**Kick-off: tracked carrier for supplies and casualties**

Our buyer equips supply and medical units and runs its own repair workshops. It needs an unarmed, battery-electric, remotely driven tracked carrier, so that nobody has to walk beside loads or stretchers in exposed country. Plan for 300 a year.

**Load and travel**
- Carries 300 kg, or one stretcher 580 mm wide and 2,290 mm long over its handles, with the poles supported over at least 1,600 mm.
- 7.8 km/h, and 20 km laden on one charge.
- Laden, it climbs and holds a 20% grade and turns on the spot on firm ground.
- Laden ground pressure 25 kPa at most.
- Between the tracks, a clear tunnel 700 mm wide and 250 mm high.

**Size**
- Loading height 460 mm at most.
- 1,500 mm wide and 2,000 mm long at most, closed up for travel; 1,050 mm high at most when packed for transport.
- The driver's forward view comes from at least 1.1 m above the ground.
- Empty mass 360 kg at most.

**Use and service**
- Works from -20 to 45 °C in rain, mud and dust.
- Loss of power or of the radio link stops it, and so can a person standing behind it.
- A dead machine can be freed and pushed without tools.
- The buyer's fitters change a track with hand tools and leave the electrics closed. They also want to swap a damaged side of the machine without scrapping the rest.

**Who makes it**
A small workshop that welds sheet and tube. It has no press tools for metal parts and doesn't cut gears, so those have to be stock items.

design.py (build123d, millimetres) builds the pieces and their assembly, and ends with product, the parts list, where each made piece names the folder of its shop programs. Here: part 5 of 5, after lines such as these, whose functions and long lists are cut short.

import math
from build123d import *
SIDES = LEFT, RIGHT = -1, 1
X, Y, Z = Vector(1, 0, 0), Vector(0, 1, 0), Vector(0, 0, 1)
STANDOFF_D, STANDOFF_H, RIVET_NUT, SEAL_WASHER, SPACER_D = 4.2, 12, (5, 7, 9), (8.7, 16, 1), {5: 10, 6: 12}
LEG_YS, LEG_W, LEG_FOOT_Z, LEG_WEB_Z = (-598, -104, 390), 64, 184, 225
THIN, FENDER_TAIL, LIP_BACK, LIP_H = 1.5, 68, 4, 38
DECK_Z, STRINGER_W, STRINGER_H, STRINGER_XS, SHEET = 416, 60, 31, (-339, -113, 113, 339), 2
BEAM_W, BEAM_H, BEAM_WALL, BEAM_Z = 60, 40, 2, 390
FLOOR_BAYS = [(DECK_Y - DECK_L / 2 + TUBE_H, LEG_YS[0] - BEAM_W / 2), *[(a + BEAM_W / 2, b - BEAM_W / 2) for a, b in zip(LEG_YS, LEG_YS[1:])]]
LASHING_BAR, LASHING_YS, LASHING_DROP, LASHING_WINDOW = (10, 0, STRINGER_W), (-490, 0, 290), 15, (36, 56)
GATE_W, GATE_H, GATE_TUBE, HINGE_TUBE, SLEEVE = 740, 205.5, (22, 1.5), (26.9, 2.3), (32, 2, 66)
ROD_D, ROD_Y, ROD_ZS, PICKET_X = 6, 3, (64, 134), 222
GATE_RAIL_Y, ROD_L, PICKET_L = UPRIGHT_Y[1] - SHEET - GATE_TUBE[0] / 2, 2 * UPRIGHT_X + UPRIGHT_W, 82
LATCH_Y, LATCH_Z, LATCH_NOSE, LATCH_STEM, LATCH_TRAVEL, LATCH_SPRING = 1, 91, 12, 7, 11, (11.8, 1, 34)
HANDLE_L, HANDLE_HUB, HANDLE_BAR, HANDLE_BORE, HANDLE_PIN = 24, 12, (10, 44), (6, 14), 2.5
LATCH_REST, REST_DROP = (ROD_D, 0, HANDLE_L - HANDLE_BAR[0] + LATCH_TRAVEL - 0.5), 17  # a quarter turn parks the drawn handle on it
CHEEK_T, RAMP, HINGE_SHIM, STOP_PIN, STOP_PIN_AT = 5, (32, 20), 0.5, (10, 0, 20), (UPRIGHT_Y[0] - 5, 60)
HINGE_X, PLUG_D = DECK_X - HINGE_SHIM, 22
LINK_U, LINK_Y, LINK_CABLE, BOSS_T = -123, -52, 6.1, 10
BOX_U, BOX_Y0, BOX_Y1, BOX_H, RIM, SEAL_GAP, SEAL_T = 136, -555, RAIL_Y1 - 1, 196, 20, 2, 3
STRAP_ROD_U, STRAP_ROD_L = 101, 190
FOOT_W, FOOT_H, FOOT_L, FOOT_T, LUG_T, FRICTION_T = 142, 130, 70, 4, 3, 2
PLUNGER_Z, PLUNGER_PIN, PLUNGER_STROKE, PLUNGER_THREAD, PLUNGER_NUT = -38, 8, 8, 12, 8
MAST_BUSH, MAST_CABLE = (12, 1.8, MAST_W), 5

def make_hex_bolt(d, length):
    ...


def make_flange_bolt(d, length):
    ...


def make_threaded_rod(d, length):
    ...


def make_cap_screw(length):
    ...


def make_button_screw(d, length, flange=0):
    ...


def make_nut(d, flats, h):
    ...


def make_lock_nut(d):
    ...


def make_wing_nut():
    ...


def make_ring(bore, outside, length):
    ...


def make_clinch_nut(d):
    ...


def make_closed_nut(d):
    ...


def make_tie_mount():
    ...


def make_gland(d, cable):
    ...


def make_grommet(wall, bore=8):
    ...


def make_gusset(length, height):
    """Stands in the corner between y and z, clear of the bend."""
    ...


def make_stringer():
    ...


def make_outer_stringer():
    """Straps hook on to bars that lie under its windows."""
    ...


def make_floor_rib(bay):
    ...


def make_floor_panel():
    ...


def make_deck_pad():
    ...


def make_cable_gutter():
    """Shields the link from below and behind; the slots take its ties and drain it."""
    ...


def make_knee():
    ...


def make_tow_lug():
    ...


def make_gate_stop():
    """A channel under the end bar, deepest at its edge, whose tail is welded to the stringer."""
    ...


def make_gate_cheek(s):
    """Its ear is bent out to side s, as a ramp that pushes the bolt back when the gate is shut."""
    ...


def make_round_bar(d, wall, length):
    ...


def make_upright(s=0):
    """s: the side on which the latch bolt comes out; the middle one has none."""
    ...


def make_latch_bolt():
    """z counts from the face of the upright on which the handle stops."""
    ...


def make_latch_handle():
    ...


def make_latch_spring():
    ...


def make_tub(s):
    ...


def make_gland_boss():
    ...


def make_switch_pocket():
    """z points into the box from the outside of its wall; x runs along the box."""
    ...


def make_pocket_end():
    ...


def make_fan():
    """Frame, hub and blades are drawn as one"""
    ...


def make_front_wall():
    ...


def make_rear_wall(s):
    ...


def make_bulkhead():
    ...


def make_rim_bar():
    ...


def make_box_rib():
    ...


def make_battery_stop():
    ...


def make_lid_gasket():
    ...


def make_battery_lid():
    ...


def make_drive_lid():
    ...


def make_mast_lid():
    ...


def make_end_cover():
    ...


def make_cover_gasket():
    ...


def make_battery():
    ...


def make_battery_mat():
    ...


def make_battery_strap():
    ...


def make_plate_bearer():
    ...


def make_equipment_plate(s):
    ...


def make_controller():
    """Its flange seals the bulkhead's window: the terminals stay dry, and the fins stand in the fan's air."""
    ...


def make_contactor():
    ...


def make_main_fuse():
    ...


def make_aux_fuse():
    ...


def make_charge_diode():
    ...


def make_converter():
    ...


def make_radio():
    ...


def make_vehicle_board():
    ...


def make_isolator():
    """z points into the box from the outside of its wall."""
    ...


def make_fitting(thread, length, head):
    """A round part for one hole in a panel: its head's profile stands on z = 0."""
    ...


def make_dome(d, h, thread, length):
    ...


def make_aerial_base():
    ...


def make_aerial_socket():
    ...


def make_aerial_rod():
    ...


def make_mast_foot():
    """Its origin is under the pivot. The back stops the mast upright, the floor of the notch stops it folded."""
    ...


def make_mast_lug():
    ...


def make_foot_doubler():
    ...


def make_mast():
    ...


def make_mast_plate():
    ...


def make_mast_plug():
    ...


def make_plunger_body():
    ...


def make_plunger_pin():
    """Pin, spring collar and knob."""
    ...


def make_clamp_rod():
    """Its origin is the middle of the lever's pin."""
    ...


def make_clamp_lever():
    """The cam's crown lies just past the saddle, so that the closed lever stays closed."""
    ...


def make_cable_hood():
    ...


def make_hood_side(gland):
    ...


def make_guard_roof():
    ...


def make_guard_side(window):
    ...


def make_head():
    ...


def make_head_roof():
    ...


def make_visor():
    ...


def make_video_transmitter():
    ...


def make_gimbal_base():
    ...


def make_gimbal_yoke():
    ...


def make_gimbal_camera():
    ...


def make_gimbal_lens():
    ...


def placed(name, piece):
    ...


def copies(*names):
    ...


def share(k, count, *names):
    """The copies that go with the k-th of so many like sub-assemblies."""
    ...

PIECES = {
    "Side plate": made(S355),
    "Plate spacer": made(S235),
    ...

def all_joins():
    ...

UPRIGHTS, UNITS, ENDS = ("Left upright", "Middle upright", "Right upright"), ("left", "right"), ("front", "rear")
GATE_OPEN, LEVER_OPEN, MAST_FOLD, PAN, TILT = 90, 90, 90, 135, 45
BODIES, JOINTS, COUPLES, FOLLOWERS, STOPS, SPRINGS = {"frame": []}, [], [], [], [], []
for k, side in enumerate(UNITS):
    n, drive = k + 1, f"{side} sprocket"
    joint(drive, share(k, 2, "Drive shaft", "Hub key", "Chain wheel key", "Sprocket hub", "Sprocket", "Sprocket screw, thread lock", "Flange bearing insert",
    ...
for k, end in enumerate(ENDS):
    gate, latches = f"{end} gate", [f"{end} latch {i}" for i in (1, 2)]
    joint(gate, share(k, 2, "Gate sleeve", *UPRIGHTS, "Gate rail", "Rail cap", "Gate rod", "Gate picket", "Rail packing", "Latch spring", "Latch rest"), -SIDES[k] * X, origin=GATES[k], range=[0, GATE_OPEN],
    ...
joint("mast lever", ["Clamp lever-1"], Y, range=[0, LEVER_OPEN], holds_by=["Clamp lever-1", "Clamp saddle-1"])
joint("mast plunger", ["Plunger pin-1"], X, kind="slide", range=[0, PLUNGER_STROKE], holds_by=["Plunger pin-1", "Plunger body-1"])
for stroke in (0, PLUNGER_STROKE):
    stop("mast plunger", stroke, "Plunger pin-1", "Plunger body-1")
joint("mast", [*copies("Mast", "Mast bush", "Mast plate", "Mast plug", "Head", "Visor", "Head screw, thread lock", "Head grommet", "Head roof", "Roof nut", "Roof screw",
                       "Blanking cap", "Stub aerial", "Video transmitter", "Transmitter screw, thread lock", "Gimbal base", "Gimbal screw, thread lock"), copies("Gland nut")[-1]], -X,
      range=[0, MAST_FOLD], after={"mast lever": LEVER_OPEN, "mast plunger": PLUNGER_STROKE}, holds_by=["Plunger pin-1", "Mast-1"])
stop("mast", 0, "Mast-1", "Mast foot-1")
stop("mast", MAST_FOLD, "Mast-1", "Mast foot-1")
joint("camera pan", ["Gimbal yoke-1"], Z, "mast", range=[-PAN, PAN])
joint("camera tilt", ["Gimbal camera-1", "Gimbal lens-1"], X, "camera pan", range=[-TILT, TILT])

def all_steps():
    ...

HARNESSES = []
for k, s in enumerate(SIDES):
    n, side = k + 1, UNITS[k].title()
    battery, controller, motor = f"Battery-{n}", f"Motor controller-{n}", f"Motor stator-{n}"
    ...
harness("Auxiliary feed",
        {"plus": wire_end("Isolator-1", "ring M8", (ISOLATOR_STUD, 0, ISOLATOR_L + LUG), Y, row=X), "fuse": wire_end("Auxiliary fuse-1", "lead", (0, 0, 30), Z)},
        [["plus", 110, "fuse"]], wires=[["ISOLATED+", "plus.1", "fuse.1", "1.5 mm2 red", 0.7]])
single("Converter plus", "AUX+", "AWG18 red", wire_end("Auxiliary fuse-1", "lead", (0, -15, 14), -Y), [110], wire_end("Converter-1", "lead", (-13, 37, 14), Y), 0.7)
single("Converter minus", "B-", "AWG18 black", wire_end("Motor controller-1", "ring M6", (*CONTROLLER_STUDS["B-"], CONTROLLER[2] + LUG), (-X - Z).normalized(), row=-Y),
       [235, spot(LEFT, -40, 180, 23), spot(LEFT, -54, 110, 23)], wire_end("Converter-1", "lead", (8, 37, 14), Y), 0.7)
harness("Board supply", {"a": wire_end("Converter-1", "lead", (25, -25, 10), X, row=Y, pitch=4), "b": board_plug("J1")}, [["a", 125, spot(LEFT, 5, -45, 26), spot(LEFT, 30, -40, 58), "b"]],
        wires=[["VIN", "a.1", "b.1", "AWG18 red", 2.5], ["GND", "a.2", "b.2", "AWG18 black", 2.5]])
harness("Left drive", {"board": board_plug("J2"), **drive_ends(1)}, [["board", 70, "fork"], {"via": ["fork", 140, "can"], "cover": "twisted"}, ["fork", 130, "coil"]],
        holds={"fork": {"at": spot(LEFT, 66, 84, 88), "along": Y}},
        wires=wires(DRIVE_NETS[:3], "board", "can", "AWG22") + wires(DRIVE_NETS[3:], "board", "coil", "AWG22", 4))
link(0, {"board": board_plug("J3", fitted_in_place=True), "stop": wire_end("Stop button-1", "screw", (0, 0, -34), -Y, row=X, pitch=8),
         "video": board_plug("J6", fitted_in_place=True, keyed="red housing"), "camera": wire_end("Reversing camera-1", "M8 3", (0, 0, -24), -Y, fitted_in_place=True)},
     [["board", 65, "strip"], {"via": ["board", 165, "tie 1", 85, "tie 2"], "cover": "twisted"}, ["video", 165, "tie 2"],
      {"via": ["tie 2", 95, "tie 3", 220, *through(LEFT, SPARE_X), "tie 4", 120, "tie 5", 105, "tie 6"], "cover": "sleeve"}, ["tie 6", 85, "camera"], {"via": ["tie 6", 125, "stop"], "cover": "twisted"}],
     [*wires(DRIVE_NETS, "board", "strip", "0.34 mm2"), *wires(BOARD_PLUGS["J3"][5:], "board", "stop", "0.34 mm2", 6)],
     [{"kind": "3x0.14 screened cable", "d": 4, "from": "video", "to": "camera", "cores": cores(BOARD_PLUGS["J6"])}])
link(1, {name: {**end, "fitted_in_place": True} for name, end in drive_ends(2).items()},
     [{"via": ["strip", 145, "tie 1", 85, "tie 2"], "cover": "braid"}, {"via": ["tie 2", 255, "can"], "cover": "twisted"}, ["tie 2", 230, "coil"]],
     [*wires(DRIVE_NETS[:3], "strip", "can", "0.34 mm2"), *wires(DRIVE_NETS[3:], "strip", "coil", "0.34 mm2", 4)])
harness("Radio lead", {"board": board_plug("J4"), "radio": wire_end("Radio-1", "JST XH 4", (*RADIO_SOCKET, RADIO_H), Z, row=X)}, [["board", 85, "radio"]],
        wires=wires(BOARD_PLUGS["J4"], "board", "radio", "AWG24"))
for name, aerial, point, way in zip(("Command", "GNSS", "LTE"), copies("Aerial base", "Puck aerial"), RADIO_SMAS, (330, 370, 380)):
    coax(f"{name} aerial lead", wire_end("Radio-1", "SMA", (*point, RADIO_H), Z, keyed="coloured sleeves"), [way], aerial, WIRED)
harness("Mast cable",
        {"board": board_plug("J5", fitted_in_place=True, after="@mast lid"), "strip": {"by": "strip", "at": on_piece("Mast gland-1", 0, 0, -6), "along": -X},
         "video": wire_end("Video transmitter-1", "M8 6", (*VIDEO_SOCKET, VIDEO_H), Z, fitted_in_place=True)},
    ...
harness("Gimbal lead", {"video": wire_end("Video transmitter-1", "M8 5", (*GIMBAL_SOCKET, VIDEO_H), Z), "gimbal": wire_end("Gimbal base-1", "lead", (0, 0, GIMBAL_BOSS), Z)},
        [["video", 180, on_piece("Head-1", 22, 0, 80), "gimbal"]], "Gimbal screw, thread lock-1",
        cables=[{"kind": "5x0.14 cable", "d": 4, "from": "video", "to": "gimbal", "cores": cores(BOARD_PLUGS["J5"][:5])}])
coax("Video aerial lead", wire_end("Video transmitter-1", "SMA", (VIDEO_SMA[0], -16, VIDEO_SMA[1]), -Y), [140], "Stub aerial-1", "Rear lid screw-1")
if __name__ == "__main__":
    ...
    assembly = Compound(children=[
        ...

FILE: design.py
        *placed("Stringer", make_stringer()),  # Stringer
        *placed("Outer stringer", make_outer_stringer()),  # Outer stringer
        *placed("Lashing bar", make_round_bar(*LASHING_BAR)),  # Lashing bar
        *placed("Floor panel", make_floor_panel()),  # Floor panel
        *placed("Floor rib", make_floor_rib(FLOOR_BAYS[1])),  # Floor rib
        *placed("Front floor rib", make_floor_rib(FLOOR_BAYS[0])),  # Front floor rib
        *placed("Cable gutter", make_cable_gutter()),  # Cable gutter
        *placed("Deck pad", make_deck_pad()),  # Deck pad
        *placed("Knee", make_knee()),  # Knee
        *placed("Pad bolt, thread lock", make_flange_bolt(10, 20)),  # Pad bolt, thread lock
        *placed("Tow lug", make_tow_lug()),  # Tow lug
        *placed("Gate stop", make_gate_stop()),  # Gate stop
        *placed("Left gate cheek", make_gate_cheek(LEFT)),  # Left gate cheek
        *placed("Right gate cheek", make_gate_cheek(RIGHT)),  # Right gate cheek
        *placed("Hinge tube", make_round_bar(*HINGE_TUBE, 2 * HINGE_X)),  # Hinge tube
        *placed("Hinge shim", make_ring(10.5, PLUG_D, HINGE_SHIM)),  # Hinge shim
        *placed("Hinge bolt, thread lock", make_hex_bolt(10, 20)),  # Hinge bolt, thread lock
        *placed("Gate stop pin", make_round_bar(*STOP_PIN)),  # Gate stop pin
        *placed("Gate sleeve", make_round_bar(*SLEEVE)),  # Gate sleeve
        *placed("Left upright", make_upright(LEFT)),  # Left upright
        *placed("Middle upright", make_upright()),  # Middle upright
        *placed("Right upright", make_upright(RIGHT)),  # Right upright
        *placed("Gate rail", make_round_bar(*GATE_TUBE, GATE_W)),  # Gate rail
        *placed("Rail cap", make_fitting(GATE_TUBE[0] - 2 * GATE_TUBE[1], 11, [(GATE_TUBE[0], 0), (GATE_TUBE[0], 1), (GATE_TUBE[0] - 2, 2)])),  # Rail cap
        *placed("Gate rod", make_round_bar(ROD_D, 0, ROD_L)),  # Gate rod
        *placed("Gate picket", make_round_bar(ROD_D, 0, PICKET_L)),  # Gate picket
        *placed("Rail packing", make_round_bar(ROD_D, 0, ROD_L)),  # Rail packing
        *placed("Latch bolt", make_latch_bolt()),  # Latch bolt
        *placed("Latch spring", make_latch_spring()),  # Latch spring
        *placed("Latch handle", make_latch_handle()),  # Latch handle
        *placed("Handle pin", make_round_bar(HANDLE_PIN, 0.5, HANDLE_HUB)),  # Handle pin
        *placed("Latch rest", make_round_bar(*LATCH_REST)),  # Latch rest
        *placed("Left box", make_tub(LEFT)),  # Left box
        *placed("Right box", make_tub(RIGHT)),  # Right box
        *placed("Front wall", make_front_wall()),  # Front wall
        *placed("Left rear wall", make_rear_wall(LEFT)),  # Left rear wall
        *placed("Right rear wall", make_rear_wall(RIGHT)),  # Right rear wall
        *placed("Bulkhead", make_bulkhead()),  # Bulkhead
        *placed("Rim bar", make_rim_bar()),  # Rim bar
        *placed("Switch pocket", make_switch_pocket()),  # Switch pocket
        *placed("Pocket end", make_pocket_end()),  # Pocket end
        *placed("Fan", make_fan()),  # Fan
        *placed("Fan screw", make_button_screw(4, 35)),  # Fan screw
        *placed("Fan lock nut", make_lock_nut(4)),  # Fan lock nut
        *placed("Box rib", make_box_rib()),  # Box rib
        *placed("Battery stop", make_battery_stop()),  # Battery stop
        *placed("Gland boss", make_gland_boss()),  # Gland boss
        *placed("Tie mount", make_tie_mount()),  # Tie mount
        *placed("Rim nut", make_closed_nut(5)),  # Rim nut
        *placed("Rim bar nut", make_closed_nut(5)),  # Rim bar nut
        *placed("Bulkhead nut", make_closed_nut(5)),  # Bulkhead nut
        *placed("Box screw, thread lock", make_cap_screw(16)),  # Box screw, thread lock
        *placed("Floor seal", make_ring(*SEAL_WASHER)),  # Floor seal
        *placed("Lid gasket", make_lid_gasket()),  # Lid gasket
        *placed("Lid spacer", make_ring(5.3, SPACER_D[5], SEAL_GAP)),  # Lid spacer
        *placed("Battery lid", make_battery_lid()),  # Battery lid
        *placed("Mast lid", make_mast_lid()),  # Mast lid
        *placed("Drive lid", make_drive_lid()),  # Drive lid
        *placed("Battery lid screw", make_button_screw(5, 10)),  # Battery lid screw
        *placed("Rear lid screw", make_button_screw(5, 10)),  # Rear lid screw
        *placed("Skirt nut", make_closed_nut(5)),  # Skirt nut
        *placed("Skirt screw", make_button_screw(5, 10)),  # Skirt screw
        *placed("Cover nut", make_closed_nut(6)),  # Cover nut
        *placed("Cover gasket", make_cover_gasket()),  # Cover gasket
        *placed("Cover spacer", make_ring(6.4, SPACER_D[6], SEAL_GAP)),  # Cover spacer
        *placed("End cover", make_end_cover()),  # End cover
        *placed("Cover screw", make_button_screw(6, 12, 13.6)),  # Cover screw
        *placed("Battery mat", make_battery_mat()),  # Battery mat
        *placed("Battery", make_battery()),  # Battery
        *placed("Battery strap", make_battery_strap()),  # Battery strap
        *placed("Strap rod nut", make_closed_nut(5)),  # Strap rod nut
        *placed("Strap rod, thread lock", make_threaded_rod(5, STRAP_ROD_L)),  # Strap rod, thread lock
        *placed("Strap wing nut", make_wing_nut()),  # Strap wing nut
        *placed("Plate bearer", make_plate_bearer()),  # Plate bearer
        *placed("Left equipment plate", make_equipment_plate(LEFT)),  # Left equipment plate
        *placed("Right equipment plate", make_equipment_plate(RIGHT)),  # Right equipment plate
        *placed("Plate screw, thread lock", make_button_screw(5, 12)),  # Plate screw, thread lock
        *placed("Unit nut", make_clinch_nut(4)),  # Unit nut
        *placed("Main fuse", make_main_fuse()),  # Main fuse
        *placed("Contactor", make_contactor()),  # Contactor
        *placed("Motor controller", make_controller()),  # Motor controller
        *placed("Controller nut", make_closed_nut(5)),  # Controller nut
        *placed("Controller screw, thread lock", make_button_screw(5, 10)),  # Controller screw, thread lock
        *placed("Charge fuse", make_aux_fuse()),  # Charge fuse
        *placed("Charge diode", make_charge_diode()),  # Charge diode
        *placed("Auxiliary fuse", make_aux_fuse()),  # Auxiliary fuse
        *placed("Converter", make_converter()),  # Converter
        *placed("Radio", make_radio()),  # Radio
        *placed("Unit screw", make_button_screw(4, 10)),  # Unit screw
        *placed("Board standoff", make_ring(3, STANDOFF_D, STANDOFF_H)),  # Board standoff
        *placed("Vehicle board", make_vehicle_board()),  # Vehicle board
        *placed("Board screw", make_button_screw(3, 6)),  # Board screw
        *placed("Isolator", make_isolator()),  # Isolator
        *placed("Isolator nut", make_closed_nut(5)),  # Isolator nut
        *placed("Isolator screw", make_button_screw(5, 10)),  # Isolator screw
        *placed("Charge socket", make_fitting(22, 18, [(29, 0), (29, 3), (25, 3), (25, 5), (28, 5), (28, 16)])),  # Charge socket
        *placed("Stop button", make_fitting(22, 34, [(30, 0), (30, 9), (20, 9), (20, 17), (40, 17), (40, 24), (28, 30)])),  # Stop button
        *placed("Reversing camera", make_fitting(22, 24, [(28, 0), (28, 5), (22, 9), (14, 9), (10, 11)])),  # Reversing camera
        *placed("Panel nut", make_nut(22, 27, 5)),  # Panel nut
        *placed("Bulkhead grommet", make_grommet(SHEET)),  # Bulkhead grommet
        *placed("Link gland", make_gland(12, LINK_CABLE)),  # Link gland
        *placed("Breather", make_dome(21, 8, 16, 10)),  # Breather
        *placed("Aerial base", make_aerial_base()),  # Aerial base
        *placed("Aerial socket", make_aerial_socket()),  # Aerial socket
        *placed("Aerial rod", make_aerial_rod()),  # Aerial rod
        *placed("Puck aerial", make_dome(30, 12, 16, 10)),  # Puck aerial
        *placed("Stub aerial", make_fitting(16, 10, [(26, 0), (26, 48), (23, 50)])),  # Stub aerial
        *placed("Gland nut", make_nut(16, 20, 5)),  # Gland nut
        *placed("Guard roof", make_guard_roof()),  # Guard roof
        *placed("Guard side", make_guard_side(False)),  # Guard side
        *placed("Guard open side", make_guard_side(True)),  # Guard open side
        *placed("Cable hood", make_cable_hood()),  # Cable hood
        *placed("Hood side", make_hood_side(False)),  # Hood side
        *placed("Hood gland side", make_hood_side(True)),  # Hood gland side
        *placed("Mast gland", make_gland(16, MAST_CABLE)),  # Mast gland
        *placed("Mast foot", make_mast_foot()),  # Mast foot
        *placed("Mast lug", make_mast_lug()),  # Mast lug
        *placed("Foot gusset", make_gusset(62, 100)),  # Foot gusset
        *placed("Plunger nut", make_nut(16, 24, PLUNGER_NUT)),  # Plunger nut
        *placed("Plunger body", make_plunger_body()),  # Plunger body
        *placed("Plunger pin", make_plunger_pin()),  # Plunger pin
        *placed("Foot doubler", make_foot_doubler()),  # Foot doubler
        *placed("Foot nut", make_closed_nut(6)),  # Foot nut
        *placed("Mast foot screw, thread lock", make_button_screw(6, 16, 13.6)),  # Mast foot screw, thread lock
        *placed("Mast", make_mast()),  # Mast
        *placed("Mast bush", make_round_bar(*MAST_BUSH)),  # Mast bush
        *placed("Mast plate", make_mast_plate()),  # Mast plate
        *placed("Mast plug", make_mast_plug()),  # Mast plug
        *placed("Friction washer", make_ring(8.4, 34, FRICTION_T)),  # Friction washer
        *placed("Clamp rod", make_clamp_rod()),  # Clamp rod
        *placed("Clamp saddle", make_ring(8.2, 22, 4)),  # Clamp saddle
        *placed("Clamp lever", make_clamp_lever()),  # Clamp lever
        *placed("Clamp nut", make_lock_nut(8)),  # Clamp nut
        *placed("Head", make_head()),  # Head
        *placed("Visor", make_visor()),  # Visor
        *placed("Head screw, thread lock", make_button_screw(5, 8)),  # Head screw, thread lock
        *placed("Head grommet", make_grommet(SHEET, MAST_CABLE)),  # Head grommet
        *placed("Head roof", make_head_roof()),  # Head roof
        *placed("Roof nut", make_clinch_nut(4)),  # Roof nut
        *placed("Roof screw", make_button_screw(4, 10)),  # Roof screw
        *placed("Blanking cap", make_dome(18, 9, 10, 6)),  # Blanking cap
        *placed("Video transmitter", make_video_transmitter()),  # Video transmitter
        *placed("Transmitter screw, thread lock", make_button_screw(3, 6)),  # Transmitter screw, thread lock
        *placed("Gimbal base", make_gimbal_base()),  # Gimbal base
        *placed("Gimbal yoke", make_gimbal_yoke()),  # Gimbal yoke
        *placed("Gimbal camera", make_gimbal_camera()),  # Gimbal camera
        *placed("Gimbal lens", make_gimbal_lens()),  # Gimbal lens
        *placed("Gimbal screw, thread lock", make_button_screw(3, 6)),  # Gimbal screw, thread lock
    ])

    product = {
        "name": "Tracked cargo and casualty carrier robot",
        "yearly": 300,
        "pieces": {name: piece if "bought" in piece else {"folder": name.lower().replace(" ", "_"), **piece} for name, piece in PIECES.items()},
        "bodies": BODIES,
        "joins": all_joins(),
        "joints": JOINTS,
        "stops": STOPS,
        "couples": COUPLES,
        "followers": FOLLOWERS,
        "springs": SPRINGS,
        "drives": [
            *[{"joint": f"{side} sprocket", "by": share(k, 2, "Motor stator", "Motor rotor"), "rated": 143, "peak": 250, "speed": 900, "brake": True} for k, side in enumerate(UNITS)],
            {"joint": "camera pan", "by": ["Gimbal base-1", "Gimbal yoke-1"], "rated": 0.02, "peak": 0.05, "speed": 90},
            {"joint": "camera tilt", "by": ["Gimbal yoke-1", "Gimbal camera-1"], "rated": 0.02, "peak": 0.05, "speed": 90}],
        "rolls": {"along": -Y, "wheels": [[f"{side} sprocket", f"Sprocket-{k + 1}"] for k, side in enumerate(UNITS)]},
        "tools": [{"on": "Floor panel-2", "at": [0, LEG_YS[1], BEAM_Z + BEAM_H / 2 + THIN], "payload_kg": 300}],
        "carries": [{"on": copies("Stringer", "Outer stringer", "Floor panel"), "newtons": 2950}],
        "harnesses": HARNESSES,
        "order": all_steps(),
        # The watts are the mean draw on such a run; the motors are rated 2 x 2.5 kW
        "spec": {"grams": 280000, "volts": 51.2, "watts": 1650, "run_hours": 2.6, "use": "vehicle, outdoor", "celsius": [-20, 45],
                 "hot": dict.fromkeys(copies("Battery"), 55)},  # where the management board cuts off heater and load
        "show": [
            {"move": {"roll": 900, "camera pan": 70}, "seconds": 2},
            {"move": {"front latch 1.slide": LATCH_TRAVEL, "front latch 2.slide": LATCH_TRAVEL, "camera pan": 30, "camera tilt": 40}, "seconds": 0.5},
            {"move": {"front gate": GATE_OPEN}, "seconds": 0.9},
            {"move": {"front gate": 0}, "seconds": 0.9},
            {"move": {"front latch 1.slide": 0, "front latch 2.slide": 0, "camera tilt": 0}, "seconds": 0.4},
            {"move": {"roll": 0, "camera pan": -120}, "seconds": 2}],
    }
